Builders and repairers of machine tools need an AC servo motor for feed axes, to drive a ball screw or belt pulley directly. They buy it from drive dealers, often to replace a motor already on a machine, so it has to bolt on, plug in and run from the amplifier in the cabinet without changes. The axis reverses all day under load and must lose no motion between shaft and feedback. Coolant and chips reach the motor. A dealer's fitter must be able to change the feedback unit with hand tools and a bench supply, leaving the shaft in the motor.

The maker winds and machines small motors, 5,000 of this one a year. It can keep dies and moulds for years, but its bench fitters cannot shim or align feedback parts to hundredths of a millimetre.

| Need | Target or limit |
|---|---|
| Output | 600 W at 1000 rpm; 5.68 N m continuous, 14.1 N m peak |
| Top speed | 2000 rpm |
| Amplifier | three-phase 200 V, 5.8 A continuous, 14.4 A peak, set for eight poles |
| Feedback | 6000 pulses a turn, index and three pole signals, 5 V line drivers |
| Shaft load | 490 N across, 5 mm from the tip; 98 N along, either way |
| Bearing life | 20,000 h at top speed and full shaft load |
| Surroundings | IP65, 0 to 40 °C |
| Machine face | 130 mm square flange, pilot 110 h7 x 6, four 9 mm holes on a 145 mm circle |
| Shaft end | 19 h6 x 40, 6 mm key, tip 50 mm ahead of the face |
| Cable connectors | MS3102A18-10P (power), MS3102A20-29P (feedback), on top |
| Body behind the face | 330 mm at most |
| Height above the shaft axis | 120 mm at most |
| Mass | 16 kg at most |

**Design reasoning**

The face, the shaft end and the amplifier are fixed, so my freedom lies inside a 130 mm square and 330 mm of length. Two load cases rule: 14.1 N m on 14.4 A, and 490 N near the shaft's tip.

**Torque without a gear**

A faster motor with a 3:1 reducer would need only a third of the torque. But 5 arc minutes of backlash is 5/21,600 x 6000 = 1.4 pulses, lost at every reversal. I drive the shaft directly.

The flange limits the stack to about 118 mm outside. I take a 73 mm bore, 120 mm of iron and 24 slots, one per pole and phase. Twelve coils of 46 turns give 184 turns a phase in series. With hot ferrite magnets at about 110 °C I reckon on a gap fundamental of 0.30 T, so the torque constant is 3 x 184 x 0.073 x 0.12 x 0.30 / √2 = 1.03 N m/A. That gives 5.97 N m at 5.8 A and 14.8 N m at 14.4 A, before drag.

Neodymium, at twice the gap field, could about halve the stack. But it must be coated against rust, and the brief does not ask for so short a motor. Ferrite fits the length allowed and does not rust, so I keep it: two rows of eight crowned segments, 6 mm thick in the middle, bonded to solid steel cores and wrapped in glass tape. The running gap is 0.6 mm. With 24 slots and eight poles, cogging repeats every 15°, so I stagger the rows by half of that, 7.5°.

Cold, the constant is nearer 1.24 N m/A, and at 2000 rpm the motor makes 1.24/3 x 209 x √3 = 150 V between lines, below the amplifier's 200 V.

**A body that leaves room for the spanner**

Bare laminations between end plates would leave 239 joints to seal against coolant, so the stack gets a housing. A round tube of 126 mm has a 4 mm wall, too thin for M5 threads. A full square covers the mounting screws. A cross does both jobs. Its arms, 77 mm wide and 130 mm across, carry four M5 at each end. Its round corner floors, at 63 mm radius, leave 9.5 mm to the centres of the mounting holes, enough for an M8 cap head of 13 mm.

A constant section with fins calls for an extrusion, in 6063. Three arms are finned, and the top one is plain for the power connector and rating plate. Copper loss at rated current is about 3 x 5.8² x 1.31 ohm x 1.35 = 180 W when hot, and it leaves through these fins and the flange.

The housing is heated to 170 °C, which opens its 118 mm bore by about 0.4 mm, and the 118.2 mm stack drops in. The fit is 0.165 to 0.2 mm tight when cold, before the stack's own tolerance, still to be set. Aluminium outgrows the iron by 0.0014 mm a kelvin here, so at 100 °C at least 0.05 mm remains, and the grip ends near 140 °C.

Flange, rear bracket, feedback cover and pedestal are A380 die castings, since 5,000 a year keeps their dies busy. They are cored almost everywhere, with 0.5 mm left on the machined faces. The same parts and housing in cast iron would add nearly 5 kg by my estimate, and break the mass limit.

**Shaft and bearings**

The load acts 61.5 mm ahead of the front bearing's middle, and the bearings stand 196.5 mm apart. The rear one carries 490 x 61.5/196.5 = 153 N and the front one 643 N, or 665 N with its share of the rotor. The shaft's worst section is the 18.5 mm relief behind the 19 mm end: 490 N x 35 mm bends it with 28 MPa and peak torque twists it with 11 MPa, together worth 34 MPa, easy for C45. The shaft is turned and ground.

The front bearing, a 6205, is fixed both ways, so the tip keeps its place from the machine's face. A screwed retainer holds its outer ring from inside, in blind holes, so no screw makes a leak through the pilot. The rear bearing, a 6204, floats against a wave washer, because the housing outgrows the shaft by nearly 0.2 mm over 80 K. If the 98 N pulls forward, the washer's 90 N adds to it. The front bearing then sees about 0.56 x 665 + 2 x 188 = 750 N, and (14,000/750)³ million turns last 54,000 h at 2000 rpm.

**Feedback that needs no setting**

A disc straight on the motor shaft, read by a sensor on the bracket, would be short. But heat moves the shaft against the bracket, and a fitter would have to centre the disc and set its gap. So the encoder is a self-contained unit on its own two 6804 bearings. Its hub slides on the shaft's 12 mm stub, with a key and a centre screw. A 0.4 mm spring plate stops the body from turning, while its slender legs follow the stub's run-out.

The glass disc has 1500 lines and the sensor divides them by four: 6000 pulses. But its bore has 0.05 mm of play, so it is glued on centred by its tracks, which the maker's fitters cannot do; it must be bought already centred on its hub. The sensor reads across 0.2 to 1.2 mm. I aim at 0.7, and estimate ±0.45 with every tolerance at its limit, so the gap needs no shims. Slots in the plate's wings let the unit be turned to the magnets' zero.

**Keeping coolant out, and the wires in order**

A lip seal with a dust lip closes the shaft. Each spigot carries a 1.5 mm O-ring in a 1.15 mm gap, a 23 % squeeze. Flat nitrile gaskets lie under the cover and both connectors, and a moulded one under the pedestal lines the hole for the leads. The cover's screws end in blind holes and have bonded seals under their heads.

Three leads of 1.3 mm² carry 11 A/mm² for moments at peak and 4.5 A/mm² at rated current. A laminate tube behind the end turns keeps their slack off the rotor. The earth lead has its own screw on the bracket. Fifteen signal wires run in a loop behind the encoder's cap to one keyed plug, and the cover can come back 50 mm to reach it.

**Putting it together**

The stator goes into the hot housing, guided by a pin. The flange, with bearing and retainer already in it, is pressed on the rotor's shaft, and a circlip goes on through the seal's seat. Then follow the rotor, the bracket, the shaft seal and the encoder. Direct current locks the rotor while the encoder is turned to zero. The cover, with its connector already on it, the pedestal and the power connector close the motor. A dealer changes the encoder by the same rear end.

**Check against the brief**

- Continuous torque and 600 W: to be tested in a heat run at 40 °C. After drag I expect about 5.8 N m against 5.68, a thin margin; if it fails, the stack must grow.
- Peak torque: to be tested; about 14.3 N m, after drag and some saturation, against 14.1. At 2000 rpm and 14.4 A, an estimated 9.5 mH a phase drops 115 V, all that a 200 V supply has per phase. With back-EMF counted, full peak torque ends near 1450 rpm. If the buyer, still to be asked, needs it beyond that, the motor needs neodymium magnets and fewer turns, as the amplifier gives no more current.
- Top speed: about 105 of 115 V per phase at 5.8 A; to be tested.
- Amplifier and feedback signals: eight poles and 6000 pulses are met. The line drivers aren't in the model yet, and the contact order must be checked with the buyer.
- Lost motion: met; the centre screw's 5 kN x 0.1 x 7.5 mm holds the hub with 3.7 N m, far above its drag.
- Shaft load: met; 34 MPa at the worst section with peak torque added, tripled for notches, is 102 MPa against a fatigue strength near 250. Collar and circlip take the 98 N.
- Bearing life: met for fatigue, 54,000 h against 20,000 at the harder-worked front bearing; grease life is to be tested.
- IP65 and running at 0 °C: to be tested.
- Machine face, shaft end and connectors: met, with pilot 110 h7, 145 mm circle, 19 h6 x 40 and both MS3102A types.
- Body length: met, 294 mm of 330. Height: met, 107.4 mm of 120 to the top of the power connector.
- Mass: met, estimated at 13 kg; adding up the groups gives nearer 14, against 16.
- Changing the feedback unit: it comes off with hand tools, with the shaft left in place; how the fitter sees its zero with only a bench supply must be worked out. The power leads are soldered, so that connector is a slower repair.

design.py (build123d, millimetres) builds the pieces and their assembly, and ends with product, the parts list, where each made piece names the folder of its shop programs. Its other words: bodies: what moves as one, the first standing still; joins: how the copies of a body hold; joints: a tree, each at 0 in the pose drawn; flexible: thin and springy; cables: drawn only; order: each copy with the way it comes from, and how far; show: about six seconds of the product at work; stands: false if it is held, hung or bolted down; mounted: what a wall, door or bench holds; part_of: the larger machine; in_place: wound, tied or threaded where it sits; carries: the load of its use; yearly: how many are made in a year; spec: the ratings, loads, sizes and flows of such a product; drives: what moves each axis; tolerances: datums, sizes and fits that matter, by piece. Part 1 of 3:

FILE: design.py
"""Pieces on the motor's axis are built along their own z, which points to the rear; their y is up.
Stations (names that end in _X) are measured from the flange's mounting face to the rear."""
import functools
import math

from build123d import *

# The section that collar, housing, bracket and cover share: a cross with round floors between its arms
HALF = 65  # axis to the face of an arm
ARM = 38.5  # half the width of an arm
FLOOR_R = 63
EDGE_R = 1.5
HOUSING_X, BRACKET_X, SEAM_X, COVER_END_X, TAIL_X = 15, 209, 251, 289, 294
FRAME_SCREW = (57, 31)  # the first of four in a pinwheel
COVER_SCREW = (-58, 32)

# Die castings
STOCK = 0.5  # on faces that are machined
DRAFT, CORE_DRAFT = 0.75, 1.5  # degrees
RIB_W, CAST_FILLET, CAST_CORNER_R = 3, 1.5, 0.8

# Holes
CLEAR = {3: 3.4, 4: 4.5, 5: 5.5}
PITCH = {3: 0.5, 4: 0.7, 5: 0.8}
TAP_DRILL = {3: 2.5, 4: 3.3, 5: 4.2}
SMALL_THREAD, M4_THREAD = 6.5, 8.5  # depths of the blind M3 and M4 threads
TAP_LEAD = (3.1, 8)  # diameter and depth to which an M4 hole in a thick boss is cored
DRILL_POINT = 118
LEAD_IN = 0.5

# Spigots of flange and bracket in the housing, each with an O-ring 116 x 1.5
SPIGOT_BORE, SPIGOT_D, SPIGOT_L, SPIGOT_INSIDE = 119, 118.94, 6, 109
O_RING_BORE, O_RING_CORD = 116, 1.5
O_GROOVE_D, O_GROOVE_W, O_GROOVE_AT = 116.7, 2.2, 2  # with the root at h9 the cord is squeezed 15 to 27 %
O_GROOVE_MIDDLE = O_GROOVE_AT + O_GROOVE_W / 2

# Front flange: the standard face of 130 mm servo motors, pilot 110 h7, four holes of 9 on a 145 circle
FLANGE_T, FLANGE_CORNERS, FLANGE_EDGE_R, FLANGE_BLEND, FLANGE_DRAFT = 12, 167, 14, 1.2, 1.2
PILOT_D, PILOT_H = 110, 6
MOUNT_CIRCLE, MOUNT_D = 145, 9
FLANGE_WEB, FLANGE_BOSS_R, FLANGE_RIBS, FLANGE_LEDGE = 4, 29.5, 8, 5
FRAME_SEAT, FRAME_CBORE = 6, 10  # heads of the frame screws, sunk in the mounting face
FACE_LAND, FACE_POCKET, FACE_BOSS_R = 3.4, 8.5, 8.5  # pockets cored in the mounting face
SEAL_RING, SEAL_RING_W = 23.2, 3.2  # inner radius and width of the ring cored round the seal
RETAINER_CIRCLE, RETAINER_BOSS_R, RETAINER_CORING = 63, 6, (6.6, 8)  # the bosses are cored from the pilot and tapped blind from inside
RETAINER_OD, RETAINER_ID, RETAINER_T = 72, 45, 5
RETAINER_GAP = 0.2  # the outer ring stands proud of its boss, so that the retainer clamps it

# Bearings (bore, outside, width, outside of the inner ring, ball) and shaft seal
FRONT_BEARING, REAR_BEARING, ENCODER_BEARING = (25, 52, 15, 33.6, 8), (20, 47, 14, 28.6, 8), (20, 32, 7, 23.8, 3.5)
FRONT_BEARING_X, REAR_BEARING_X = 9, 206
FRONT_SHOULDER_X = FRONT_BEARING_X + FRONT_BEARING[2]
REAR_SEAT_END_X = REAR_BEARING_X + REAR_BEARING[2]
FLANGE_END_X = FRONT_SHOULDER_X - RETAINER_GAP
JOURNAL_GRIP, THIN_RING_GRIP = 0.01, 0.005  # with their tolerances, about k5 and j6
FRONT_JOURNAL_D, REAR_JOURNAL_D, HUB_JOURNAL_D = FRONT_BEARING[0] + JOURNAL_GRIP, REAR_BEARING[0] + JOURNAL_GRIP, ENCODER_BEARING[0] + THIN_RING_GRIP
BEARING_RELIEF_D, BEARING_RELIEF_X = 47, 3.5
SEAL_D, SEAL_OD, SEAL_W, SEAL_X = 24, 40, 7, -5.5  # DIN 3760 AS, its spring side toward the machine, with grease between its lips
SEAL_LIP_D = 36  # the shoulder behind the seal lets the opened circlip through
WAVE_OD, WAVE_ID, WAVE_T, WAVE_H = 46.6, 39.2, 0.6, 2.2  # 3.94 high when free
SHIM = (46.8, 37, 0.5)  # DIN 988, between the wave washer and the aluminium
CLIP_T, CLIP_SLOT = 1.2, 1.3
CLIP_25, CLIP_20 = (23.9, 3, 4.4, 4.2), (19, 2.6, 4, 3.6)  # DIN 471: groove, back, lug, gap

# Housing
HOUSING_L = BRACKET_X - HOUSING_X
HOUSING_CORE_D = 116  # as extruded
FINS = (0, 5.4, 11, 17.2, 23.8, 30.6, 37.5)  # from the middle of an arm outward
FIN_T, FIN_TAPER, FIN_TIP_R, FIN_ROOT_R = 2, 1.5, 0.6, 62.3
FINNED_ARMS = (0, 180, 270)
FLUTES, FLUTE_PITCH, FLUTE_R, FLUTE_DEPTH, FLUTE_TOP = 9, 1.6, 0.55, 0.4, 63.8
SCREW_WALL_R, CHANNEL, CHANNEL_D = 4.8, (31.5, 58), 7  # the section is solid where the frame screws are drilled
FRAME_THREAD = 15
LEAD_HOLE_D = 20
PLATE_X, PLATE_SIZE, PLATE_T = 96, (68, 40), 0.3  # rating plate

# Stator
STACK_X, LAMINATIONS, LAMINATION_T = 45, 240, 0.5
STACK_L = LAMINATIONS * LAMINATION_T
STACK_END_X = STACK_X + STACK_L
STATOR_SEAT_D, STATOR_OD, STATOR_BORE = 118, 118.2, 73  # shrink fit, 0.165 to 0.2 tight: at 100 C it still holds 10 kN and 600 N m, and it lasts to 140 C
SLOTS, TOOTH_W, SLOT_MOUTH = 24, 4, 2.4
TIP_R, SHOULDER_R, SLOT_CENTRE_R = 37.5, 38.5, 47.5
SLOT_PITCH = 360 / SLOTS
SLOT_ROUND_R = SLOT_CENTRE_R * math.sin(math.radians(SLOT_PITCH / 2)) - TOOTH_W / 2  # the floor is a half round between the teeth
SLOT_FLOOR_R = SLOT_CENTRE_R + SLOT_ROUND_R
WELDS, WELD_GROOVE_D, WELD_GROOVE_DEPTH = 6, 4, 1.2
STATOR_PIN_X, STATOR_PIN_D, STATOR_PIN_L, STATOR_PIN_HOLE_D = 68, 4, 8, 3.98  # under the rating plate; the stack's notch slides onto it in the hot housing
NOTCH_W, NOTCH_FLOOR_R, NOTCH_EDGE_R = 4.2, 56.8, 0.4
LINER_T, LINER_CUFF = 0.25, 2.5
LINER_L = STACK_L + 2 * LINER_CUFF
WEDGE_T, WEDGE_BEND_R, WEDGE_LAP = 0.35, 0.5, 3.5  # a U of film under the tooth tips, whose legs lap the liner on its inside
WEDGE_BACK_R, WEDGE_END_R = 38.05, SHOULDER_R + WEDGE_LAP
COILS, COIL_SPAN, COIL_STRAIGHT, COIL_FAN, COIL_EDGE_R = 12, 3, 3, 6.5, 2.5  # a coil's turns as one bundle
INNER_TIER, OUTER_TIER = (40, 47.3, 0.8, 9.3), (48.4, 55.2, 1.2, 10.4)  # end turns: from and to radius, bend radius, width
SEPARATOR_W, SEPARATOR_ARC = 10, 356
GUARD_D, GUARD_WALL, GUARD_L, GUARD_GAP = 2 * INNER_TIER[0], 1.5, 32.5, 1  # a tube from the rear end turns to the bracket, between leads and rotor
NOTCH_ANGLE = COIL_SPAN * SLOT_PITCH / 2  # from the first slot: behind the middle of the top coil

# Rotor
POLES, ROWS, STAGGER = 8, 2, 7.5
CORE_D, CORE_BORE, CORE_L = 59, 30, STACK_L / ROWS
MAGNET_T, MAGNET_EDGE, MAGNET_ARC = 6, 4, 43
ROTOR_D, WRAP_T, WRAP_LAP = CORE_D + 2 * MAGNET_T, 0.4, 5
BALANCE_T, BALANCE_CIRCLE, BALANCE_HOLES, BALANCE_HOLE_D = 10, 54, 8, 4

# Shaft: end 19 h6 x 40 with a DIN 6885 key
TIP_X, NOSE_D, NOSE_END_X = -50, 19, -10
NOSE_SHOULDER_D, SEAL_CONE_L = 22.6, 2.5  # the face that the machine's hub seats on, and the seal's lead-in behind it
SEAL_END_X, COLLAR_D, CORE_SEAT_D, WAIST_D, NECK_D, STUB_D = 4.5, 33, 30.05, 26, 18, 11.99
HUB_X, SHAFT_END_X, HUB_BORE = 234, 260, 12
CORE_SEAT_X, CORE_SEAT_END_X = STACK_X - BALANCE_T, STACK_END_X + BALANCE_T + 1
RELIEF_W, RELIEF_DEPTH = 2, 0.25
END_THREAD, CENTRE_D = 12.5, 6.5  # M5 centre holes
OUTPUT_KEY, ROTOR_KEY, ENCODER_KEY = (6, 6, 28, 3.5), (8, 7, 50, 4), (4, 4, 10, 2.5)  # width, height, length, depth in the shaft
KEYS = ((OUTPUT_KEY, -31, NOSE_D), (ROTOR_KEY, STACK_X + CORE_L, CORE_BORE), (ENCODER_KEY, 243, HUB_BORE))  # key, middle, shaft
KEY_GRIP = 0.03  # the shaft's keyways are P9
CORE_KEYWAY, HUB_KEYWAY = 18.3, 7.8  # from the axis

# Rear bracket
BRACKET_L = SEAM_X - BRACKET_X
RIDGE_W, RIDGE_H = 36, 69.5
ROOM_HALF, ROOM_ARM, ROOM_R, ROOM_BOSS_R, ROOM_EDGE_R = 61.3, 26.5, 59.5, 7.5, 2.5
BULKHEAD, BRACKET_BOSS_R, BOSS_FRONT, BOSS_REAR, BRACKET_RIB_H, NECK_HOLE_D = 4.5, 28, -3.5, 17, 11, 19.5
POST_CIRCLE, POST_R, WING_ANGLES, EARTH_ANGLE, EARTH_POST_H = 90, 4, (135, 315), 45, 14
BRACKET_CORING, COVER_CORING, PEDESTAL_CORING = (8.6, 35), (7.6, 31), (4.6, 15)  # diameter and depth of the cores along the screws
CORNER_CORING = (7.6, 26)  # blind, ahead of the cover screws' threads

# Feedback cover, on a gasket of 0.5 that is squeezed to 0.4
COVER_GASKET_T, COVER_GAP = 0.5, 0.4
COVER_X = SEAM_X + COVER_GAP
COVER_L, TAIL_L, COVER_WALL = COVER_END_X - COVER_X, TAIL_X - COVER_X, 3.5
TAIL_ARM, TAIL_STEP, TAIL_BLEND = 24.7, 52.5, 3  # the raised end
TAIL_ROOM = (59, 19, 53)
HEAD_POCKET_D, HEAD_POCKET_L = 9, 30  # they take the frame screws' heads, which locate the cover
PAD_W, PAD_H = 39, 69
BONDED_SEAL = (7, 4.5, 1)  # under the cover's screws; steel ring and lip as one ring

# Receptacles to MIL-DTL-5015, on gaskets of 1 that are squeezed to 0.85: flange, hole spacing, thread, rear shell
POWER_SHELL, FEEDBACK_SHELL = (34.9, 27, 28.6, 25.4), (38.1, 29.4, 31.75, 28.6)  # 1 1/8-18 and 1 1/4-18 UNEF
POWER_X, FEEDBACK_X = 185.5, 270
SHELL_FLANGE_T, SHELL_H, SHELL_REAR, SHELL_WALL, SHELL_PITCH, SHELL_THREADS = 3, 17.5, 7, 2.4, 1.41, 11  # the coupling thread as rings
INSERT_TOP, INSERT_RIB, PIN_TOP, CUP_END = 6, 0.3, 17, -11
POWER_PIN_D, SIGNAL_PIN_D, POWER_PIN_R, SIGNAL_RINGS = 2.4, 1.6, 6, ((9.6, 11), (4.8, 5), (0, 1))
POWER_KEY = 180  # degrees from the rear: the key in the power shell points to the flange
POWER_HOLE_D, FEEDBACK_HOLE_D = 27, 29.5
GASKET_T, GASKET_GAP = 1, 0.85
FOOT_W, FOOT_H, FOOT_SLOPE, PEDESTAL_W, PEDESTAL_H, PEDESTAL_DRAFT, PEDESTAL_R = 46, 6, 12, 40.5, 21, 4, 3
PEDESTAL_ROOM, PEDESTAL_TOP = (16, 8.5, 15.2), 3.5
EARTH_PAD_D = 5  # four bare pads stand through the power gasket: they set its squeeze and earth the shell
POWER_Z, FEEDBACK_Z = HALF + PEDESTAL_H + GASKET_GAP, PAD_H + GASKET_GAP

# The pedestal's gasket lies in a recess, so that the foot's rim stands on bare metal and is earthed; its collar lines the leads' hole
RECESS_W, RECESS_R, RECESS_DEPTH, RECESS_PLAY = 40, 7, 1.6, 0.4
FOOT_GASKET_T, LEAD_COLLAR_OD, LEAD_COLLAR_ID, LEAD_COLLAR_L = 2, 19.6, 17, 8.5

# Encoder
HUB_L, HUB_BEARING_AT, HUB_SHOULDER_D, HUB_FLANGE_D, HUB_FLANGE_AT, DISC_AT = 28.5, 4.5, 23, 31, 21.5, 24
ENCODER_WAVE = (31.6, 26.4, 0.4, 1.6)  # 3.02 high when free: it pushes the two outer rings apart with 50 N
BEARING_SPAN = ENCODER_BEARING[2] + ENCODER_WAVE[3]
# 1500 lines, 0.098 apart, are read in parallel light by a phased array, which divides them by four: 6000 pulses a turn
DISC_D, DISC_BORE, DISC_T, TRACK_R = 55, 20.05, 1.5, 23.5
SENSOR_SIZE, SENSOR_GAP = (7, 5, 1.6), 0.7
BODY_X, BODY_D, BODY_ROOM_D, BODY_FLOOR, BODY_BOSS_R, BODY_BOSS_H, BODY_LIP_D = 237, 76, 68, 3, 19, 17.5, 29
BODY_SEAT_D = ENCODER_BEARING[1] + 0.03  # room for the bond of the outer rings
BODY_SHOULDER = HUB_X + HUB_BEARING_AT - BODY_X
BODY_CIRCLE, BODY_POST_R, BODY_PAD = 64, 3.5, 1.5
FIXING_ANGLES, CAP_ANGLES = (45, 225), (135, 330)  # posts of spring plate and board, and of the cap: board and cap fit one way only
BOARD_X = HUB_X + DISC_AT + DISC_T + SENSOR_GAP + SENSOR_SIZE[2]
BOARD_AT, BOARD_D, BOARD_SEAT_D, BOARD_HOLE_D, BOARD_SCREW_D, BOARD_T = BOARD_X - BODY_X, 72, 72.3, 22, 3.2, 1.6
LENS_D, LENS_EDGE, LENS_BULGE, LENS_FOCUS, LENS_SEAT_D = 6, 1.5, 0.96, 8.5, 6.1  # the focus counts from the flat face
LED_CAN, LED_FLANGE, LED_CHIP, LED_PINS = (4.7, 3.5), (5.4, 0.5), 1, 2.5  # TO-46: diameter and height of can and flange, height of the chip
LENS_AT = BODY_BOSS_H - LENS_EDGE
LED_AT, LED_HOLE_D, LED_CBORE, LED_BOSS_R = LENS_AT - LENS_FOCUS - LED_CHIP, 4.8, 5.6, 5
SPRING_T, SPRING_RING, SPRING_ARM_W, SPRING_LEG_W, SPRING_CORNER_R = 0.4, (38, 24), 8, 1.6, 1
WING_SIZE, WING_SLOT, SPRING_EYE = (9, 14), 9, 8
SPRING_X = BODY_X - BODY_PAD - SPRING_T
SIGNAL_SOCKET, LED_SOCKET, SOCKET_PITCH, SOCKET_DEEP, SOCKET_H, PLUG_H = (0, 26.5, 15), (0, -29, 2), 1.25, 4.25, 4.05, 7.3  # JST GH: place, ways
HUB_CAP_D, HUB_CAP_T = 18, 4
CAP_BORE, CAP_WALL, CAP_H, CAP_SKIRT, CAP_BOSS_D, CAP_DOME, CAP_WINDOW = 75.8, 1.2, 4, 2.5, 6.4, (24, 10.5), 2  # CAP_WINDOW: room round a socket

# Earth point on the bracket
LUG_T, LUG_L, LUG_BARREL, LUG_ANGLE = 0.8, 12, 3.4, EARTH_ANGLE + 90
SPRING_WASHER = (7.6, 4.1, 0.9)  # pressed flat and without its split

BASE = (Align.CENTER, Align.CENTER, Align.MIN)
HANGING = (Align.CENTER, Align.CENTER, Align.MAX)


def polar(radius, angle):
    return radius * math.cos(math.radians(angle)), radius * math.sin(math.radians(angle))


def pinwheel(u, v):
    """A point and its three quarter turns about the axis."""
    return [(u, v), (-v, u), (-u, -v), (v, -u)]


def square_pattern(spacing):
    return pinwheel(spacing / 2, spacing / 2)


MOUNT_HOLES = pinwheel(*polar(MOUNT_CIRCLE / 2, 45))
FRAME_HOLES, COVER_HOLES = pinwheel(*FRAME_SCREW), pinwheel(*COVER_SCREW)
RETAINER_HOLES = pinwheel(*polar(RETAINER_CIRCLE / 2, 45))
WING_POSTS, EARTH_POST = [polar(POST_CIRCLE / 2, a) for a in WING_ANGLES], polar(POST_CIRCLE / 2, EARTH_ANGLE)
FIXING_HOLES, CAP_HOLES = [polar(BODY_CIRCLE / 2, a) for a in FIXING_ANGLES], [polar(BODY_CIRCLE / 2, a) for a in CAP_ANGLES]
BOARD_HOLES = FIXING_HOLES + CAP_HOLES
LED_PLACE = (0, -TRACK_R)
POWER_PINS = pinwheel(*polar(POWER_PIN_R, 45))
PIN_A, PIN_B, PIN_C, PIN_D = 1, 0, 3, 2  # insert 18-10 is lettered clockwise from the key, seen on its pins
SIGNAL_PINS = [polar(r, -360 * k / n) for r, n in SIGNAL_RINGS for k in range(n)]
SIGNAL_LETTERS = "ABCDEFGHJKLMNPRST"  # insert 20-29 is lettered likewise, from the outside in; its pattern as even rings


def half_section(points, rounded=()):
    """A closed outline of (radius, z) points, to be revolved about z; rounded lists the corners that get a casting's radius."""
    with BuildSketch(Plane.XZ) as sketch:
        with BuildLine():
            Polyline(*points, close=True)
        make_face()
        for k in rounded:
            fillet(sketch.vertices().sort_by_distance(points[k])[0], CAST_CORNER_R)
    return sketch.sketch


def disc(radius, at=(0, 0)):
    with BuildSketch() as sketch:
        with Locations(at):
            Circle(radius)
    return sketch.sketch


def rounded_square(width, radius):
    with BuildSketch() as sketch:
        RectangleRounded(width, width, radius)
    return sketch.sketch


def cross(half, arm, floor, edge=EDGE_R, ridge=None):
    with BuildSketch() as sketch:
        Rectangle(2 * half, 2 * arm)
        Rectangle(2 * arm, 2 * half)
        Circle(floor)
        if ridge:
            Rectangle(*ridge, align=(Align.CENTER, Align.MIN))
        fillet(sketch.vertices(), edge)
    return sketch.sketch


def drafted(outline, start, end, angle, nose=0):
    """The outline drawn from z = start to z = end, narrowing by the draft angle; nose rounds the far edge."""
    with BuildPart() as prism:
        extrude(outline, amount=abs(end - start), dir=(0, 0, 1))
        draft(prism.faces().filter_by(Plane.XY, reverse=True), Plane.XY, angle)
        if nose:
            fillet(prism.faces().sort_by(Axis.Z)[-1].edges(), nose)
    return (prism.part if end > start else prism.part.mirror(Plane.XY)).moved(Location((0, 0, start)))


def coring(places, d, depth):
    """Tapered pins that hollow a casting's bosses from its joint face."""
    return [drafted(disc(d / 2, place), -STOCK, depth, 1.7 if depth > 20 else 2.5, nose=0.8) for place in places]


def tap_lead(place, face):
    """The cored start of a blind M4 hole in a casting's rear face."""
    return drafted(disc(TAP_LEAD[0] / 2, place), face + STOCK, face - TAP_LEAD[1], 2, nose=0.8)


def drill_depth(size, thread):
    """The full diameter of a blind hole goes three pitches past its thread."""
    return round(thread + 3 * PITCH[size], 1)


def point_length(d):
    return d / 2 / math.tan(math.radians(DRILL_POINT / 2))


def tapped_hole(size, thread, way=-1):
    """A blind tapped hole that starts at z = 0 and runs down (way -1) or up (+1)."""
    r, deep = TAP_DRILL[size] / 2, drill_depth(size, thread)
    points = [(0, 0), (size / 2, 0), (size / 2, thread), (r, thread), (r, deep), (0, deep + point_length(2 * r))]
    with BuildPart() as hole:
        revolve(half_section([(u, way * z) for u, z in points]), Axis.Z)
    return hole.part


def spigot(face, way):
    """Outline of a spigot with its O-ring groove, from the joint face to its end."""
    r, root, far = SPIGOT_D / 2, O_GROOVE_D / 2, O_GROOVE_AT + O_GROOVE_W
    steps = [(r, 0), (r, O_GROOVE_AT), (root, O_GROOVE_AT), (root, far), (r, far), (r, SPIGOT_L - LEAD_IN), (r - LEAD_IN, SPIGOT_L)]
    return [(u, face + way * z) for u, z in steps]


def ring(outside, inside, height):
    with BuildPart() as part:
        with BuildSketch():
            Circle(outside / 2)
            Circle(inside / 2, mode=Mode.SUBTRACT)
        extrude(amount=height)
    return part.part


# ---------------------------------------------------------------- front flange

def flange_outline():
    with BuildSketch() as sketch:
        Rectangle(2 * HALF, 2 * HALF)
        Circle(FLANGE_CORNERS / 2, mode=Mode.INTERSECT)
        fillet(sketch.vertices(), FLANGE_EDGE_R)
    return sketch.sketch


def flange_hollow(radius, ribs):
    """The pockets between the ribs round the bearing boss."""
    with BuildSketch() as sketch:
        Circle(radius)
        Circle(FLANGE_BOSS_R + 0.5, mode=Mode.SUBTRACT)
        with Locations(*RETAINER_HOLES):
            Circle(RETAINER_BOSS_R + 0.5, mode=Mode.SUBTRACT)
        with PolarLocations(0, ribs // 2, angular_range=180):
            Rectangle(2 * HALF, RIB_W, mode=Mode.SUBTRACT)
        fillet(sketch.vertices(), 2.5)
    return sketch.sketch


def face_pockets():
    """They lie between the pilot's land, the rim and the bosses of the holes."""
    with BuildSketch() as sketch:
        Rectangle(2 * (HALF - FACE_LAND), 2 * (HALF - FACE_LAND))
        Circle(MOUNT_CIRCLE / 2 + 3, mode=Mode.INTERSECT)
        Circle(PILOT_D / 2 + 2.5, mode=Mode.SUBTRACT)
        with Locations(*MOUNT_HOLES, *FRAME_HOLES):
            Circle(FACE_BOSS_R, mode=Mode.SUBTRACT)
        fillet(sketch.vertices(), 1.5)
    return sketch.sketch


def flange_boss():
    with BuildSketch() as sketch:
        Circle(FLANGE_BOSS_R + 0.5)
        with Locations(*RETAINER_HOLES):
            Circle(RETAINER_BOSS_R + 0.5)
        fillet(sketch.vertices(), 2.5)
    return sketch.sketch


FLANGE_PILOT = [(PILOT_D / 2 - 1, -PILOT_H), (PILOT_D / 2, -PILOT_H + 1), (PILOT_D / 2, 0), (FLANGE_CORNERS / 2 + 2, 0)]
FLANGE_SEAL_SEAT = [(SEAL_OD / 2 + 0.4, -PILOT_H), (SEAL_OD / 2, -PILOT_H + 1), (SEAL_OD / 2, SEAL_X + SEAL_W), (SEAL_LIP_D / 2, SEAL_X + SEAL_W)]
FLANGE_BEARING_SEAT = [
    (FRONT_BEARING[1] / 2 + LEAD_IN, FLANGE_END_X), (FRONT_BEARING[1] / 2, FLANGE_END_X - LEAD_IN), (FRONT_BEARING[1] / 2, FRONT_BEARING_X),
    (BEARING_RELIEF_D / 2, FRONT_BEARING_X), (BEARING_RELIEF_D / 2, BEARING_RELIEF_X), (SEAL_LIP_D / 2, BEARING_RELIEF_X)]
FLANGE_TURNED = [*FLANGE_SEAL_SEAT[::-1], *FLANGE_PILOT, (FLANGE_CORNERS / 2 + 2, HOUSING_X), *spigot(HOUSING_X, 1),
                 (RETAINER_OD / 2 + 10, HOUSING_X + SPIGOT_L), (RETAINER_OD / 2 + 10, FLANGE_END_X), *FLANGE_BEARING_SEAT]


@functools.cache
def flange_casting():
    face, floor, joint, end = -STOCK, FLANGE_WEB - PILOT_H, HOUSING_X + STOCK, FLANGE_END_X + STOCK
    with BuildPart() as casting:
        add(drafted(cross(HALF + 2, ARM, FLOOR_R), FLANGE_T - 1.5 * FLANGE_BLEND, joint, 3))  # collar
        add(drafted(flange_outline(), face, joint, FLANGE_DRAFT), mode=Mode.INTERSECT)
        add(drafted(flange_outline(), face, FLANGE_T, FLANGE_DRAFT, nose=FLANGE_BLEND))
        add(drafted(disc(PILOT_D / 2 + 0.7), face, -PILOT_H - STOCK, 3))
        add(drafted(disc(SPIGOT_D / 2 + 0.7), joint, HOUSING_X + SPIGOT_L + STOCK, 3))
        add(drafted(disc(SPIGOT_INSIDE / 2 + 0.3), end, HOUSING_X - 1, 3), mode=Mode.SUBTRACT)
        add(drafted(flange_boss(), HOUSING_X - 1, end, CORE_DRAFT))
        for pocket in flange_hollow(SPIGOT_INSIDE / 2 - 0.3, FLANGE_RIBS).faces():
            add(drafted(pocket, HOUSING_X - 1, floor, 3, nose=1), mode=Mode.SUBTRACT)
        revolve(half_section([  # wall behind the pilot's root
            (PILOT_D / 2 - FLANGE_WEB - 0.4, floor), (PILOT_D / 2 - FLANGE_WEB, FLANGE_LEDGE - 3), (PILOT_D / 2, FLANGE_LEDGE + 1),
            (PILOT_D / 2, floor - 1), (PILOT_D / 2 - 2 * FLANGE_WEB, floor - 1), (PILOT_D / 2 - 2 * FLANGE_WEB, floor)], rounded=(0,)), Axis.Z)
        revolve(half_section([  # cored bores
            (0, -PILOT_H - STOCK), (SEAL_OD / 2 - 0.3, -PILOT_H - STOCK), (SEAL_OD / 2 - 0.8, SEAL_X + SEAL_W - STOCK),
            (SEAL_LIP_D / 2 - 0.7, SEAL_X + SEAL_W - STOCK), (SEAL_LIP_D / 2 - 0.4, BEARING_RELIEF_X + STOCK),
            (BEARING_RELIEF_D / 2 - 0.7, BEARING_RELIEF_X + STOCK), (BEARING_RELIEF_D / 2 - 0.3, FRONT_BEARING_X + STOCK),
            (FRONT_BEARING[1] / 2 - 1, FRONT_BEARING_X + STOCK), (FRONT_BEARING[1] / 2 - 0.3, end), (0, end)], rounded=(2, 5, 7)), Axis.Z, mode=Mode.SUBTRACT)
        for place in MOUNT_HOLES:
            add(drafted(disc(MOUNT_D / 2 - 0.3, place), FLANGE_T, face, 2.5), mode=Mode.SUBTRACT)
        for pocket in face_pockets().faces():
            add(drafted(pocket, face, FACE_POCKET, 3, nose=0.8), mode=Mode.SUBTRACT)
        revolve(half_section([  # ring cored round the seal
            (SEAL_RING, -PILOT_H - STOCK), (SEAL_RING + 0.4, -0.6), (SEAL_RING + 1, 0), (SEAL_RING + SEAL_RING_W - 1, 0), (SEAL_RING + SEAL_RING_W - 0.4, -0.6),
            (SEAL_RING + SEAL_RING_W, -PILOT_H - STOCK)]), Axis.Z, mode=Mode.SUBTRACT)
        for place in RETAINER_HOLES:
            add(drafted(disc(RETAINER_CORING[0] / 2, place), -PILOT_H - STOCK, RETAINER_CORING[1], 3, nose=0.8), mode=Mode.SUBTRACT)
            add(tap_lead(place, FLANGE_END_X), mode=Mode.SUBTRACT)
        for place in FRAME_HOLES:
            add(drafted(disc(FRAME_CBORE / 2 - 0.3, place), face, FRAME_SEAT - STOCK, 4, nose=0.8), mode=Mode.SUBTRACT)
            add(drafted(disc(CLEAR[5] / 2 - 0.2, place), joint, FRAME_SEAT + 1.5, 3), mode=Mode.SUBTRACT)
    return casting.part


def make_front_flange():
    with BuildPart() as flange:
        add(flange_casting())
        revolve(half_section(FLANGE_TURNED), Axis.Z, mode=Mode.INTERSECT)
        with Locations(*MOUNT_HOLES):
            Hole(MOUNT_D / 2)
        with Locations(*[Location((u, v, 0), (180, 0, 0)) for u, v in FRAME_HOLES]):
            CounterBoreHole(CLEAR[5] / 2, FRAME_CBORE / 2, FRAME_SEAT)
        with Locations(*[(u, v, FLANGE_END_X) for u, v in RETAINER_HOLES]):
            add(tapped_hole(4, M4_THREAD), mode=Mode.SUBTRACT)
    return flange.part


def make_bearing_retainer():
    with BuildPart() as retainer:
        with BuildSketch():
            Circle(RETAINER_OD / 2)
            Circle(RETAINER_ID / 2, mode=Mode.SUBTRACT)
        extrude(amount=RETAINER_T)
        with Locations(*RETAINER_HOLES):
            Hole(CLEAR[4] / 2)
    return retainer.part


# ---------------------------------------------------------------- housing

def fin_gap(low, high):
    """The gap between two fins of the +x arm: round at its root, which follows the wall and the frame screw's boss."""
    middle, mouth = (low + high) / 2, (high - low - FIN_T) / 2
    centre = math.sqrt((FIN_ROOT_R + mouth) ** 2 - middle**2)
    if abs(middle - FRAME_SCREW[1]) < SCREW_WALL_R + mouth:
        centre = max(centre, FRAME_SCREW[0] + math.sqrt((SCREW_WALL_R + mouth) ** 2 - (middle - FRAME_SCREW[1]) ** 2))
    centre = min(centre, HALF - 1)
    root = mouth - (HALF - centre) * math.tan(math.radians(FIN_TAPER))
    with BuildSketch() as sketch:
        with BuildLine():
            Polyline((centre, middle - root), (HALF, middle - mouth), (HALF, middle + mouth), (centre, middle + root))
            ThreePointArc((centre, middle + root), (centre - root, middle), (centre, middle - root))
        make_face()
    return sketch.sketch


@functools.cache
def housing_section():
    fins = sorted({side * v for v in FINS for side in (-1, 1)})
    gaps = [fin_gap(low, high) for low, high in zip(fins, fins[1:])]
    lift, step = FLUTE_R - FLUTE_DEPTH, math.degrees(FLUTE_PITCH / FLOOR_R)
    with BuildSketch() as section:
        Rectangle(2 * HALF, 2 * ARM)
        Rectangle(2 * ARM, 2 * HALF)
        Circle(FLOOR_R)
        for angle in FINNED_ARMS:
            add([gap.rotate(Axis.Z, angle) for gap in gaps], mode=Mode.SUBTRACT)
        fillet([v for v in section.vertices() if max(abs(v.X), abs(v.Y)) > HALF - 0.01 or abs(math.hypot(v.X, v.Y) - FLOOR_R) < 0.001], FIN_TIP_R)
        with Locations(*[(side * (ARM + lift), FLUTE_TOP - k * FLUTE_PITCH) for side in (-1, 1) for k in range(FLUTES)]):
            Circle(FLUTE_R, mode=Mode.SUBTRACT)  # fine grooves on the shoulders of the top arm
        with Locations(*[polar(FLOOR_R + lift, corner + (k - (FLUTES - 1) / 2) * step) for corner in range(45, 360, 90) for k in range(FLUTES)]):
            Circle(FLUTE_R, mode=Mode.SUBTRACT)  # and on the floors between the arms
        Circle(HOUSING_CORE_D / 2, mode=Mode.SUBTRACT)
        with Locations(CHANNEL):
            Circle(CHANNEL_D / 2, mode=Mode.SUBTRACT)
    return section.sketch


SPIGOT_DEPTH, STATOR_MOUTH, STATOR_SHOULDER = SPIGOT_L + 1, STACK_X - HOUSING_X - 1, STACK_END_X - HOUSING_X
HOUSING_FRONT_BORE = [
    (SPIGOT_BORE / 2 + 0.5, 0), (SPIGOT_BORE / 2, 1.3), (SPIGOT_BORE / 2, STATOR_MOUTH - 2), (STATOR_SEAT_D / 2, STATOR_MOUTH),
    (STATOR_SEAT_D / 2, STATOR_SHOULDER), (HOUSING_CORE_D / 2, STATOR_SHOULDER)]
HOUSING_REAR_BORE = [
    (SPIGOT_BORE / 2 + 0.5, HOUSING_L), (SPIGOT_BORE / 2, HOUSING_L - 1.3), (SPIGOT_BORE / 2, HOUSING_L - SPIGOT_DEPTH),
    (HOUSING_CORE_D / 2, HOUSING_L - SPIGOT_DEPTH - 1.5)]


def make_housing():
    with BuildPart() as housing:
        extrude(housing_section(), amount=HOUSING_L)
        revolve(half_section([(0, 0), *HOUSING_FRONT_BORE, (0, STATOR_SHOULDER)]), Axis.Z, mode=Mode.SUBTRACT)
        revolve(half_section([(0, HOUSING_L), *HOUSING_REAR_BORE, (0, HOUSING_REAR_BORE[-1][1])]), Axis.Z, mode=Mode.SUBTRACT)
        for end, way in ((0, 1), (HOUSING_L, -1)):
            with Locations(*[(u, v, end) for u, v in FRAME_HOLES]):
                add(tapped_hole(5, FRAME_THREAD, way), mode=Mode.SUBTRACT)
        with BuildSketch(Plane((0, HALF, POWER_X - HOUSING_X), x_dir=(0, 0, 1), z_dir=(0, 1, 0))):
            Circle(LEAD_HOLE_D / 2)
            with Locations((STATOR_PIN_X - POWER_X, 0)):
                Circle(STATOR_PIN_HOLE_D / 2)
            with Locations(*square_pattern(POWER_SHELL[1])):
                Circle(3 / 2)  # M3
        extrude(amount=-HALF / 4, mode=Mode.SUBTRACT)
    return housing.part


def make_rating_plate():
    with BuildPart() as plate:
        with BuildSketch():
            RectangleRounded(*PLATE_SIZE, 2)
        extrude(amount=PLATE_T)
    return plate.part


# ---------------------------------------------------------------- stator

def slot_half_width(radius, lining=0):
    """Teeth have parallel flanks, so a slot widens outward."""
    half = math.radians(SLOT_PITCH / 2)
    return radius * math.tan(half) - (TOOTH_W / 2 + lining) / math.cos(half)


def slot_points():
    """One slot on +x, before its floor is rounded; it opens into the bore."""
    side = [(STATOR_BORE / 2 - 1.5, SLOT_MOUTH / 2), (TIP_R, SLOT_MOUTH / 2), (SHOULDER_R, slot_half_width(SHOULDER_R)), (SLOT_FLOOR_R, slot_half_width(SLOT_FLOOR_R))]
    return [(u, -v) for u, v in side] + side[::-1]


def slot_filling(lining):
    """What a lining of that thickness leaves of a slot, behind the tooth tips."""
    mouth, (along, across) = slot_half_width(SHOULDER_R, lining), polar(SLOT_ROUND_R - lining, 90 + SLOT_PITCH / 2)
    with BuildSketch() as sketch:
        with BuildLine():
            Polyline((SLOT_CENTRE_R + along, across), (SHOULDER_R, mouth), (SHOULDER_R, -mouth), (SLOT_CENTRE_R + along, -across))
            ThreePointArc((SLOT_CENTRE_R + along, -across), (SLOT_FLOOR_R - lining, 0), (SLOT_CENTRE_R + along, across))
        make_face()
    return sketch.sketch


def wedge_filling(depth):
    """What the slot wedge embraces, at that depth under its outer face."""
    back = WEDGE_BACK_R + depth
    with BuildSketch() as sketch:
        Polygon(*[(u, side * slot_half_width(u, LINER_T + depth)) for u, side in ((back, -1), (WEDGE_END_R, -1), (WEDGE_END_R, 1), (back, 1))], align=None)
        fillet(sketch.vertices().group_by(Axis.X)[0], WEDGE_BEND_R + WEDGE_T - depth)
    return sketch.sketch


def coil_side():
    """The bundle of wires in a lined slot."""
    near, far = WEDGE_BACK_R + WEDGE_T, SLOT_FLOOR_R - 3 * LINER_T
    with BuildSketch() as sketch:
        Polygon(*[(u, side * slot_half_width(u, LINER_T)) for u, side in ((near, -1), (far, -1), (far, 1), (near, 1))], align=None)
        fillet(sketch.vertices().group_by(Axis.X)[-1], SLOT_ROUND_R - 2 * LINER_T)
        fillet(sketch.vertices().group_by(Axis.X)[0], 1)
    return sketch.sketch


WELD_GROOVES = [polar(STATOR_OD / 2 - WELD_GROOVE_DEPTH + WELD_GROOVE_D / 2, SLOT_PITCH / 2 + 360 * k / WELDS) for k in range(WELDS)]


def notch():
    """The groove that the stator pin guides."""
    with BuildSketch() as sketch:
        with PolarLocations(NOTCH_FLOOR_R, 1, NOTCH_ANGLE):
            RectangleRounded(NOTCH_W, NOTCH_W, NOTCH_EDGE_R, align=(Align.MIN, Align.CENTER))
    return sketch.sketch


def make_lamination():
    with BuildSketch() as slot:
        Polygon(*[point for point in slot_points() if point[0] < SLOT_CENTRE_R], align=None)
        add(slot_filling(0))
    with BuildPart() as lamination:
        with BuildSketch():
            Circle(STATOR_OD / 2)
            Circle(STATOR_BORE / 2, mode=Mode.SUBTRACT)
            with PolarLocations(0, SLOTS):
                add(slot.sketch, mode=Mode.SUBTRACT)
            with Locations(*WELD_GROOVES):
                Circle(WELD_GROOVE_D / 2, mode=Mode.SUBTRACT)
            add(notch(), mode=Mode.SUBTRACT)
        extrude(amount=LAMINATION_T)
    return lamination.part


def make_slot_liner():
    with BuildPart() as liner:
        extrude(slot_filling(0), amount=LINER_L)
        extrude(slot_filling(LINER_T), amount=LINER_L, mode=Mode.SUBTRACT)
    return liner.part


def make_slot_wedge():
    with BuildPart() as wedge:
        extrude(wedge_filling(0), amount=LINER_L)
        extrude(wedge_filling(WEDGE_T), amount=LINER_L, mode=Mode.SUBTRACT)
    return wedge.part


def coil(tier):
    """46 turns as one bundle, centred on +x: two sides three slots apart, which fan out to their tier and bend over the teeth."""
    near, far, bend, width = tier
    slot_angle = COIL_SPAN * SLOT_PITCH / 2
    tooth = Rot(0, 0, slot_angle - SLOT_PITCH / 2)
    fan_from = STACK_L / 2 + COIL_STRAIGHT
    fan_to = fan_from + COIL_FAN
    with BuildSketch() as bundle:
        with Locations(((near + far) / 2, bend + width / 2)):
            RectangleRounded(far - near, width, COIL_EDGE_R)
    with BuildSketch() as wedged:
        add(coil_side())
        add(wedge_filling(-LINER_T) - wedge_filling(WEDGE_T), mode=Mode.SUBTRACT)
    in_slot = Rot(0, 0, slot_angle) * coil_side().face()
    in_tier = tooth * Pos(0, 0, fan_to) * bundle.face()
    knee = Axis((0, 0, fan_to), (*polar(1, slot_angle - SLOT_PITCH / 2), 0))
    with BuildPart() as winding:
        extrude(Rot(0, 0, slot_angle) * wedged.face(), amount=fan_from, dir=(0, 0, 1))
        loft([Pos(0, 0, fan_from) * in_slot, in_tier], ruled=True)
        revolve(in_tier, knee, 90)
        revolve(in_tier.rotate(knee, 90), Axis((0, 0, 0), (0, 0, -1)), slot_angle - SLOT_PITCH / 2)
        mirror(about=Plane.XZ)
        mirror(about=Plane.XY)
    return winding.part


def make_inner_coil():
    return coil(INNER_TIER)


def make_outer_coil():
    return coil(OUTER_TIER)


def make_phase_separator():
    with BuildPart() as separator:
        with BuildSketch(Plane.XZ):
            with Locations((OUTER_TIER[0], 0)):
                Rectangle(LINER_T, SEPARATOR_W, align=(Align.MAX, Align.MIN))
        revolve(axis=Axis.Z, revolution_arc=SEPARATOR_ARC)
    return separator.part


def make_lead_guard():
    return ring(GUARD_D, GUARD_D - 2 * GUARD_WALL, GUARD_L)


def make_star_splice():
    return ring(4.6, 3.4, 9)


# ---------------------------------------------------------------- rotor

SHAFT_FRONT = [  # (radius, station) from the tip to the collar
    (NOSE_D / 2 - 1, TIP_X), (NOSE_D / 2, TIP_X + 1), (NOSE_D / 2, NOSE_END_X), (NOSE_SHOULDER_D / 2, NOSE_END_X), (SEAL_D / 2, NOSE_END_X + SEAL_CONE_L),
    (SEAL_D / 2, SEAL_END_X), (FRONT_JOURNAL_D / 2, SEAL_END_X + LEAD_IN),
    (FRONT_JOURNAL_D / 2, FRONT_SHOULDER_X), (COLLAR_D / 2 - LEAD_IN, FRONT_SHOULDER_X), (COLLAR_D / 2, FRONT_SHOULDER_X + LEAD_IN)]
SHAFT_REAR = [  # from the rear end to the collar
    (STUB_D / 2 - LEAD_IN, SHAFT_END_X), (STUB_D / 2, SHAFT_END_X - LEAD_IN), (STUB_D / 2, HUB_X), (NECK_D / 2 - LEAD_IN, HUB_X), (NECK_D / 2, HUB_X - LEAD_IN),
    (NECK_D / 2, REAR_SEAT_END_X + 1), (REAR_JOURNAL_D / 2, REAR_SEAT_END_X - 1), (REAR_JOURNAL_D / 2, REAR_BEARING_X),
    (WAIST_D / 2 - LEAD_IN, REAR_BEARING_X), (WAIST_D / 2, REAR_BEARING_X - LEAD_IN), (WAIST_D / 2, CORE_SEAT_END_X + 3), (CORE_SEAT_D / 2, CORE_SEAT_END_X - 1),
    (CORE_SEAT_D / 2, CORE_SEAT_X), (COLLAR_D / 2, CORE_SEAT_X)]
SHAFT_GROOVES = [  # root diameter, front flank, width: grinding reliefs and the circlip's groove
    (NOSE_D - 2 * RELIEF_DEPTH, NOSE_END_X - RELIEF_W, RELIEF_W), (SEAL_D - 2 * RELIEF_DEPTH, SEAL_END_X - RELIEF_W, RELIEF_W),
    (CLIP_25[0], FRONT_BEARING_X - CLIP_SLOT, CLIP_SLOT), (FRONT_BEARING[0] - 2 * RELIEF_DEPTH, FRONT_SHOULDER_X - RELIEF_W, RELIEF_W),
    (CORE_BORE - 2 * RELIEF_DEPTH, CORE_SEAT_X, RELIEF_W), (REAR_BEARING[0] - 2 * RELIEF_DEPTH, REAR_BEARING_X, RELIEF_W), (HUB_BORE - 2 * RELIEF_DEPTH, HUB_X, RELIEF_W)]


def make_shaft():
    with BuildPart() as shaft:
        revolve(half_section([(0, TIP_X), *SHAFT_FRONT, *SHAFT_REAR[::-1], (0, SHAFT_END_X)]), Axis.Z)
        for root, flank, width in SHAFT_GROOVES:
            with Locations((0, 0, flank)):
                add(ring(2 * COLLAR_D, root, width), mode=Mode.SUBTRACT)
        for end, way in ((TIP_X, 1), (SHAFT_END_X, -1)):
            with Locations((0, 0, end)):
                add(tapped_hole(5, END_THREAD, way), mode=Mode.SUBTRACT)
            revolve(half_section([(0, end), (CENTRE_D / 2, end), (0, end + way * CENTRE_D / 2 / math.tan(math.radians(30)))]), Axis.Z, mode=Mode.SUBTRACT)
        for (width, height, length, depth), middle, d in KEYS:
            with BuildSketch(Plane((d / 2 - depth, 0, middle), x_dir=(0, 0, 1), z_dir=(1, 0, 0))):
                SlotOverall(length, width - KEY_GRIP)
            extrude(amount=height, mode=Mode.SUBTRACT)
    return shaft.part


def bush_outline(outside, bore, length, outer_edge):
    return [(bore / 2 + LEAD_IN, 0), (outside / 2 - outer_edge, 0), (outside / 2, outer_edge), (outside / 2, length - outer_edge),
            (outside / 2 - outer_edge, length), (bore / 2 + LEAD_IN, length), (bore / 2, length - LEAD_IN), (bore / 2, LEAD_IN)]


def make_rotor_core():
    with BuildPart() as core:
        revolve(half_section(bush_outline(CORE_D, CORE_BORE, CORE_L, LEAD_IN)), Axis.Z)
        Box(CORE_KEYWAY, ROTOR_KEY[0], CORE_L, align=(Align.MIN, Align.CENTER, Align.MIN), mode=Mode.SUBTRACT)
    return core.part


def make_balance_plate():
    with BuildPart() as plate:
        revolve(half_section(bush_outline(ROTOR_D, CORE_BORE, BALANCE_T, LEAD_IN)), Axis.Z)
        with PolarLocations(BALANCE_CIRCLE / 2, BALANCE_HOLES):
            Hole(BALANCE_HOLE_D / 2)  # opened further, as needed, to balance the rotor
    return plate.part


def make_magnet():
    seat, half = CORE_D / 2, MAGNET_ARC / 2
    with BuildPart() as magnet:
        with BuildSketch():
            with BuildLine():
                ThreePointArc(polar(seat, -half), (seat, 0), polar(seat, half))
                Line(polar(seat, half), polar(seat + MAGNET_EDGE, half))
                ThreePointArc(polar(seat + MAGNET_EDGE, half), (seat + MAGNET_T, 0), polar(seat + MAGNET_EDGE, -half))
                Line(polar(seat + MAGNET_EDGE, -half), polar(seat, -half))
            make_face()
        extrude(amount=CORE_L - 0.2)
    return magnet.part


def make_rotor_wrap():
    return ring(ROTOR_D + 2 * WRAP_T, ROTOR_D, STACK_L + 2 * WRAP_LAP)


# ---------------------------------------------------------------- rear bracket and feedback cover

def room_outline():
    """The inside of bracket and cover where they meet."""
    with BuildSketch() as sketch:
        Rectangle(2 * ROOM_HALF, 2 * ROOM_ARM)
        Rectangle(2 * ROOM_ARM, 2 * ROOM_HALF)
        Circle(ROOM_R)
        with Locations(*FRAME_HOLES):
            Circle(ROOM_BOSS_R, mode=Mode.SUBTRACT)
        fillet(sketch.vertices(), ROOM_EDGE_R)
    return sketch.sketch


def rib_outline(length, angle):
    with BuildSketch() as sketch:
        Rectangle(length, RIB_W + 0.5, rotation=angle)
    return sketch.sketch


REAR_FLOOR = REAR_SEAT_END_X + WAVE_H + SHIM[2] - BRACKET_X
POST_H = SPRING_X - BRACKET_X
BRACKET_BEARING_SEAT = [(REAR_BEARING[1] / 2 + LEAD_IN, BOSS_FRONT), (REAR_BEARING[1] / 2, BOSS_FRONT + LEAD_IN), (REAR_BEARING[1] / 2, REAR_FLOOR), (NECK_HOLE_D / 2, REAR_FLOOR)]
BRACKET_TURNED = [*BRACKET_BEARING_SEAT[::-1], (BRACKET_BOSS_R + 10, BOSS_FRONT), (BRACKET_BOSS_R + 10, -SPIGOT_L), *spigot(0, -1)[::-1],
                  (2 * HALF, 0), (2 * HALF, BRACKET_L), (NECK_HOLE_D / 2, BRACKET_L)]


@functools.cache
def bracket_casting():
    face, end = -STOCK, BRACKET_L + STOCK
    with BuildPart() as casting:
        add(drafted(cross(HALF, ARM, FLOOR_R, ridge=(RIDGE_W, RIDGE_H)), face, end, DRAFT))
        add(drafted(room_outline(), end, BULKHEAD, CORE_DRAFT, nose=1), mode=Mode.SUBTRACT)
        add(drafted(disc(BRACKET_BOSS_R + 0.5), BULKHEAD, BOSS_REAR, 2.5, nose=CAST_FILLET))
        for angle in range(0, 180, 45):
            add(drafted(rib_outline(2 * (ROOM_R if angle % 90 else ROOM_HALF) + 1, angle), BULKHEAD, BRACKET_RIB_H, 3))
        for place in WING_POSTS:
            add(drafted(disc(POST_R + 0.7, place), BULKHEAD, POST_H + STOCK, 2))
        add(drafted(disc(POST_R + 0.7, EARTH_POST), BULKHEAD, EARTH_POST_H, 3, nose=1))
        revolve(half_section([  # front of the boss, and spigot
            (0, BOSS_FRONT - STOCK), (BRACKET_BOSS_R, BOSS_FRONT - STOCK), (BRACKET_BOSS_R + 0.3, face), (SPIGOT_INSIDE / 2 - 0.3, face),
            (SPIGOT_INSIDE / 2 + 0.3, -SPIGOT_L - STOCK), (SPIGOT_D / 2 + 0.4, -SPIGOT_L - STOCK), (SPIGOT_D / 2 + 0.7, face), (SPIGOT_D / 2, 1), (0, 1)], rounded=(2, 3)), Axis.Z)
        revolve(half_section([  # cored bores
            (0, BOSS_FRONT - STOCK), (REAR_BEARING[1] / 2 - 0.3, BOSS_FRONT - STOCK), (REAR_BEARING[1] / 2 - 1, REAR_FLOOR - STOCK),
            (NECK_HOLE_D / 2 - 0.7, REAR_FLOOR - STOCK), (NECK_HOLE_D / 2 - 0.3, BOSS_REAR), (0, BOSS_REAR)], rounded=(2,)), Axis.Z, mode=Mode.SUBTRACT)
        add(coring(FRAME_HOLES, *BRACKET_CORING), mode=Mode.SUBTRACT)
        add(coring(COVER_HOLES, *CORNER_CORING), mode=Mode.SUBTRACT)
        add([tap_lead(place, BRACKET_L) for place in COVER_HOLES], mode=Mode.SUBTRACT)
    return casting.part

def make_rear_bracket():
    with BuildPart() as bracket:
        add(bracket_casting())
        revolve(half_section(BRACKET_TURNED), Axis.Z, mode=Mode.INTERSECT)
        with Locations(*FRAME_HOLES):
            Hole(CLEAR[5] / 2)
        with Locations(*[(u, v, BRACKET_L) for u, v in COVER_HOLES]):
            add(tapped_hole(4, M4_THREAD), mode=Mode.SUBTRACT)  # blind: 4 mm of metal keep out what runs along the fins
        with Locations(*[(u, v, POST_H) for u, v in WING_POSTS]):
            Cylinder(POST_R + 1, 1, align=BASE, mode=Mode.SUBTRACT)  # spot faces
            add(tapped_hole(3, SMALL_THREAD), mode=Mode.SUBTRACT)
        with Locations((*EARTH_POST, -STOCK)):
            add(tapped_hole(4, M4_THREAD, 1), mode=Mode.SUBTRACT)
    return bracket.part


def tail_corners():
    """The four corners that lie lower than the raised end."""
    with BuildSketch() as sketch:
        Rectangle(3 * HALF, 3 * HALF)
        Circle(FLOOR_R + 0.6, mode=Mode.SUBTRACT)
        with PolarLocations(TAIL_STEP, 4):
            Rectangle(HALF / 2, 2 * ARM, align=(Align.MIN, Align.CENTER))
        Rectangle(4 * HALF, 2 * TAIL_ARM, mode=Mode.SUBTRACT)
        Rectangle(2 * TAIL_ARM, 4 * HALF, mode=Mode.SUBTRACT)
        fillet(sketch.vertices(), EDGE_R)
    return sketch.sketch


def tail_blend():
    """What rounds off the end of one floor between the arms."""
    r, top = FLOOR_R - (TAIL_L + STOCK) * math.tan(math.radians(DRAFT)) + 0.1, TAIL_L + 0.1
    start = math.degrees(math.asin((TAIL_ARM + EDGE_R) / (r - TAIL_BLEND)))
    with BuildPart() as blend:
        with BuildSketch(Plane.XZ.rotated((0, 0, start))):
            with Locations((r - TAIL_BLEND, top - TAIL_BLEND)):
                Rectangle(2 * TAIL_BLEND, 2 * TAIL_BLEND, align=Align.MIN)
                Circle(TAIL_BLEND, mode=Mode.SUBTRACT)
        revolve(axis=Axis.Z, revolution_arc=90 - 2 * start)
    return blend.part


def pad_outline():
    with BuildSketch() as sketch:
        with Locations((0, HALF - 2.5)):
            RectangleRounded(PAD_W + 0.5, PAD_H + 0.9 - (HALF - 2.5), 1, align=(Align.CENTER, Align.MIN))
    return sketch.sketch


FEEDBACK_AT = FEEDBACK_X - COVER_X


@functools.cache
def cover_casting():
    face = -STOCK
    with BuildPart() as casting:
        add(drafted(cross(HALF, ARM, FLOOR_R), face, TAIL_L, DRAFT))
        for corner in tail_corners().faces():
            add(drafted(corner, TAIL_L, COVER_L, 3), mode=Mode.SUBTRACT)
        with PolarLocations(0, 4):
            add(tail_blend(), mode=Mode.SUBTRACT)
        add(drafted(pad_outline(), face, COVER_L, DRAFT))
        add(drafted(room_outline(), face, COVER_L - COVER_WALL, CORE_DRAFT, nose=1), mode=Mode.SUBTRACT)
        add(drafted(cross(*TAIL_ROOM, edge=ROOM_EDGE_R), COVER_L - COVER_WALL, TAIL_L - COVER_WALL, 5, nose=1), mode=Mode.SUBTRACT)
        for place in FRAME_HOLES:
            add(drafted(disc(HEAD_POCKET_D / 2 + 0.1, place), face, HEAD_POCKET_L, 2, nose=1), mode=Mode.SUBTRACT)
        add(coring(COVER_HOLES, *COVER_CORING), mode=Mode.SUBTRACT)
    return casting.part


def make_feedback_cover():
    with BuildPart() as cover:
        add(cover_casting())
        split(bisect_by=Plane.XY)
        with Locations(*COVER_HOLES):
            Hole(CLEAR[4] / 2)
        pad = Plane((0, PAD_H, FEEDBACK_AT), x_dir=(1, 0, 0), z_dir=(0, 1, 0))
        split(bisect_by=pad, keep=Keep.BOTTOM)
        with BuildSketch(pad):
            Circle(FEEDBACK_HOLE_D / 2)
            with Locations(*square_pattern(FEEDBACK_SHELL[1])):
                Circle(3 / 2)  # M3
        extrude(amount=-10, mode=Mode.SUBTRACT)
    return cover.part


def cover_gasket_outline():
    with BuildSketch() as sketch:
        add(cross(HALF - 0.4, ARM - 0.3, FLOOR_R - 0.4))
        add(room_outline(), mode=Mode.SUBTRACT)
        with Locations(*FRAME_HOLES):
            Circle(HEAD_POCKET_D / 2 - 0.15, mode=Mode.SUBTRACT)
        with Locations(*COVER_HOLES):
            Circle(CLEAR[4] / 2, mode=Mode.SUBTRACT)
    return sketch.sketch


def make_cover_gasket():
    with BuildPart() as gasket:
        extrude(cover_gasket_outline(), amount=COVER_GASKET_T)
    return gasket.part


# ---------------------------------------------------------------- pedestal and receptacles

@functools.cache
def pedestal_casting():
    face, top = -STOCK, PEDESTAL_H + STOCK
    with BuildPart() as casting:
        add(drafted(rounded_square(FOOT_W, PEDESTAL_R + 1), face, FOOT_H, FOOT_SLOPE, nose=1.2))
        add(drafted(rounded_square(PEDESTAL_W, PEDESTAL_R + 1), FOOT_H, top, PEDESTAL_DRAFT, nose=1.2))
        for place in square_pattern(POWER_SHELL[1]):
            add(drafted(disc(EARTH_PAD_D / 2 + STOCK, place), top, top + GASKET_GAP, 10))
        add(drafted(cross(*PEDESTAL_ROOM, edge=2), face, PEDESTAL_H - PEDESTAL_TOP, 2.5, nose=0.8), mode=Mode.SUBTRACT)
        add(drafted(disc(POWER_HOLE_D / 2), PEDESTAL_H - PEDESTAL_TOP, top, 4), mode=Mode.SUBTRACT)
        add(coring(square_pattern(POWER_SHELL[1]), *PEDESTAL_CORING), mode=Mode.SUBTRACT)
    return casting.part


def make_pedestal():
    with BuildPart() as pedestal:
        add(pedestal_casting())
        split(bisect_by=Plane.XY)
        split(bisect_by=Plane.XY.offset(PEDESTAL_H), keep=Keep.BOTTOM)
        with Locations(*[(u, v, PEDESTAL_H) for u, v in square_pattern(POWER_SHELL[1])]):
            Cylinder(EARTH_PAD_D / 2, GASKET_GAP, align=BASE)
        extrude(rounded_square(RECESS_W, RECESS_R), amount=RECESS_DEPTH, mode=Mode.SUBTRACT)
        with Locations(*square_pattern(POWER_SHELL[1])):
            Hole(CLEAR[3] / 2)
    return pedestal.part


POWER_GASKET = (37, POWER_HOLE_D, POWER_SHELL[1], EARTH_PAD_D + 0.4)  # width, opening, spacing and size of the holes
FEEDBACK_GASKET = (PAD_W, FEEDBACK_HOLE_D, FEEDBACK_SHELL[1], 3.2)


def square_gasket_outline(width, opening, spacing, hole):
    with BuildSketch() as sketch:
        RectangleRounded(width, width, PEDESTAL_R + 0.5)
        Circle(opening / 2, mode=Mode.SUBTRACT)
        with Locations(*square_pattern(spacing)):
            Circle(hole / 2, mode=Mode.SUBTRACT)
    return sketch.sketch


def square_gasket(sizes):
    with BuildPart() as gasket:
        extrude(square_gasket_outline(*sizes), amount=GASKET_T)
    return gasket.part


def make_pedestal_gasket():
    with BuildPart() as gasket:
        extrude(rounded_square(RECESS_W - 2 * RECESS_PLAY, RECESS_R - RECESS_PLAY), amount=FOOT_GASKET_T)
        Cylinder(LEAD_COLLAR_OD / 2, LEAD_COLLAR_L, align=HANGING)
        Hole(LEAD_COLLAR_ID / 2)
        fillet([edge for edge in gasket.edges().filter_by(GeomType.CIRCLE) if math.isclose(2 * edge.radius, LEAD_COLLAR_ID)], 0.6)
        with Locations(*square_pattern(POWER_SHELL[1])):
            Hole(CLEAR[3] / 2)
    return gasket.part


def make_power_gasket():
    return square_gasket(POWER_GASKET)


def make_feedback_gasket():
    return square_gasket(FEEDBACK_GASKET)


def shell(width, spacing, thread, rear):
    """The box-mount shell stands on its flange, with the coupling thread up and a key inside."""
    r, top = thread / 2, SHELL_FLANGE_T + SHELL_H
    ridges = [(r - deep, top - (k + part) * SHELL_PITCH) for k in range(SHELL_THREADS, -1, -1) for deep, part in ((0.75, 1), (0, 0.56), (0, 0.44))]
    with BuildPart() as body:
        with BuildSketch():
            RectangleRounded(width, width, (width - spacing) / 2)
            with Locations(*square_pattern(spacing)):
                Circle(3.2 / 2, mode=Mode.SUBTRACT)
        extrude(amount=SHELL_FLANGE_T)
        revolve(half_section([(0, -SHELL_REAR), (rear / 2, -SHELL_REAR), (rear / 2, SHELL_FLANGE_T), (r - 0.75, SHELL_FLANGE_T), *ridges, (r - 0.75, top), (0, top)]), Axis.Z)
        Hole(r - SHELL_WALL)
        Cylinder(r - SHELL_WALL + INSERT_RIB, 2, mode=Mode.SUBTRACT)
        with Locations((r - SHELL_WALL, 0, INSERT_TOP)):
            Box(2, 2.4, top - INSERT_TOP - 1.5, align=BASE)
    return body.part


def contact(pin_d):
    """A pin with a collar that the insert holds, and a solder cup at its lower end."""
    with BuildPart() as pin:
        with Locations((0, 0, -SHELL_REAR)):
            Cylinder(pin_d / 2, PIN_TOP + SHELL_REAR, align=BASE)
            fillet(pin.edges().sort_by(Axis.Z)[-1], 0.4 * pin_d)
            Cylinder(pin_d / 2 + 0.4, -CUP_END - SHELL_REAR, align=HANGING)
        Cylinder(pin_d / 2 + 0.4, 2)
        with Locations((0, 0, CUP_END)):
            Cylinder(pin_d / 2 - 0.1, 3, align=BASE, mode=Mode.SUBTRACT)
    return pin.part


def insert(thread, pins, pin_d):
    pin = contact(pin_d)
    with BuildPart() as body:
        with Locations((0, 0, -SHELL_REAR)):
            Cylinder(thread / 2 - SHELL_WALL, SHELL_REAR + INSERT_TOP, align=BASE)
        Cylinder(thread / 2 - SHELL_WALL + INSERT_RIB, 2)
        with Locations(*pins):
            add(pin, mode=Mode.SUBTRACT)
    return body.part


def make_power_shell():
    return shell(*POWER_SHELL)


def make_power_insert():
    return insert(POWER_SHELL[2], POWER_PINS, POWER_PIN_D)


def make_power_contact():
    return contact(POWER_PIN_D)


def make_feedback_shell():
    return shell(*FEEDBACK_SHELL)


def make_feedback_insert():
    return insert(FEEDBACK_SHELL[2], SIGNAL_PINS, SIGNAL_PIN_D)
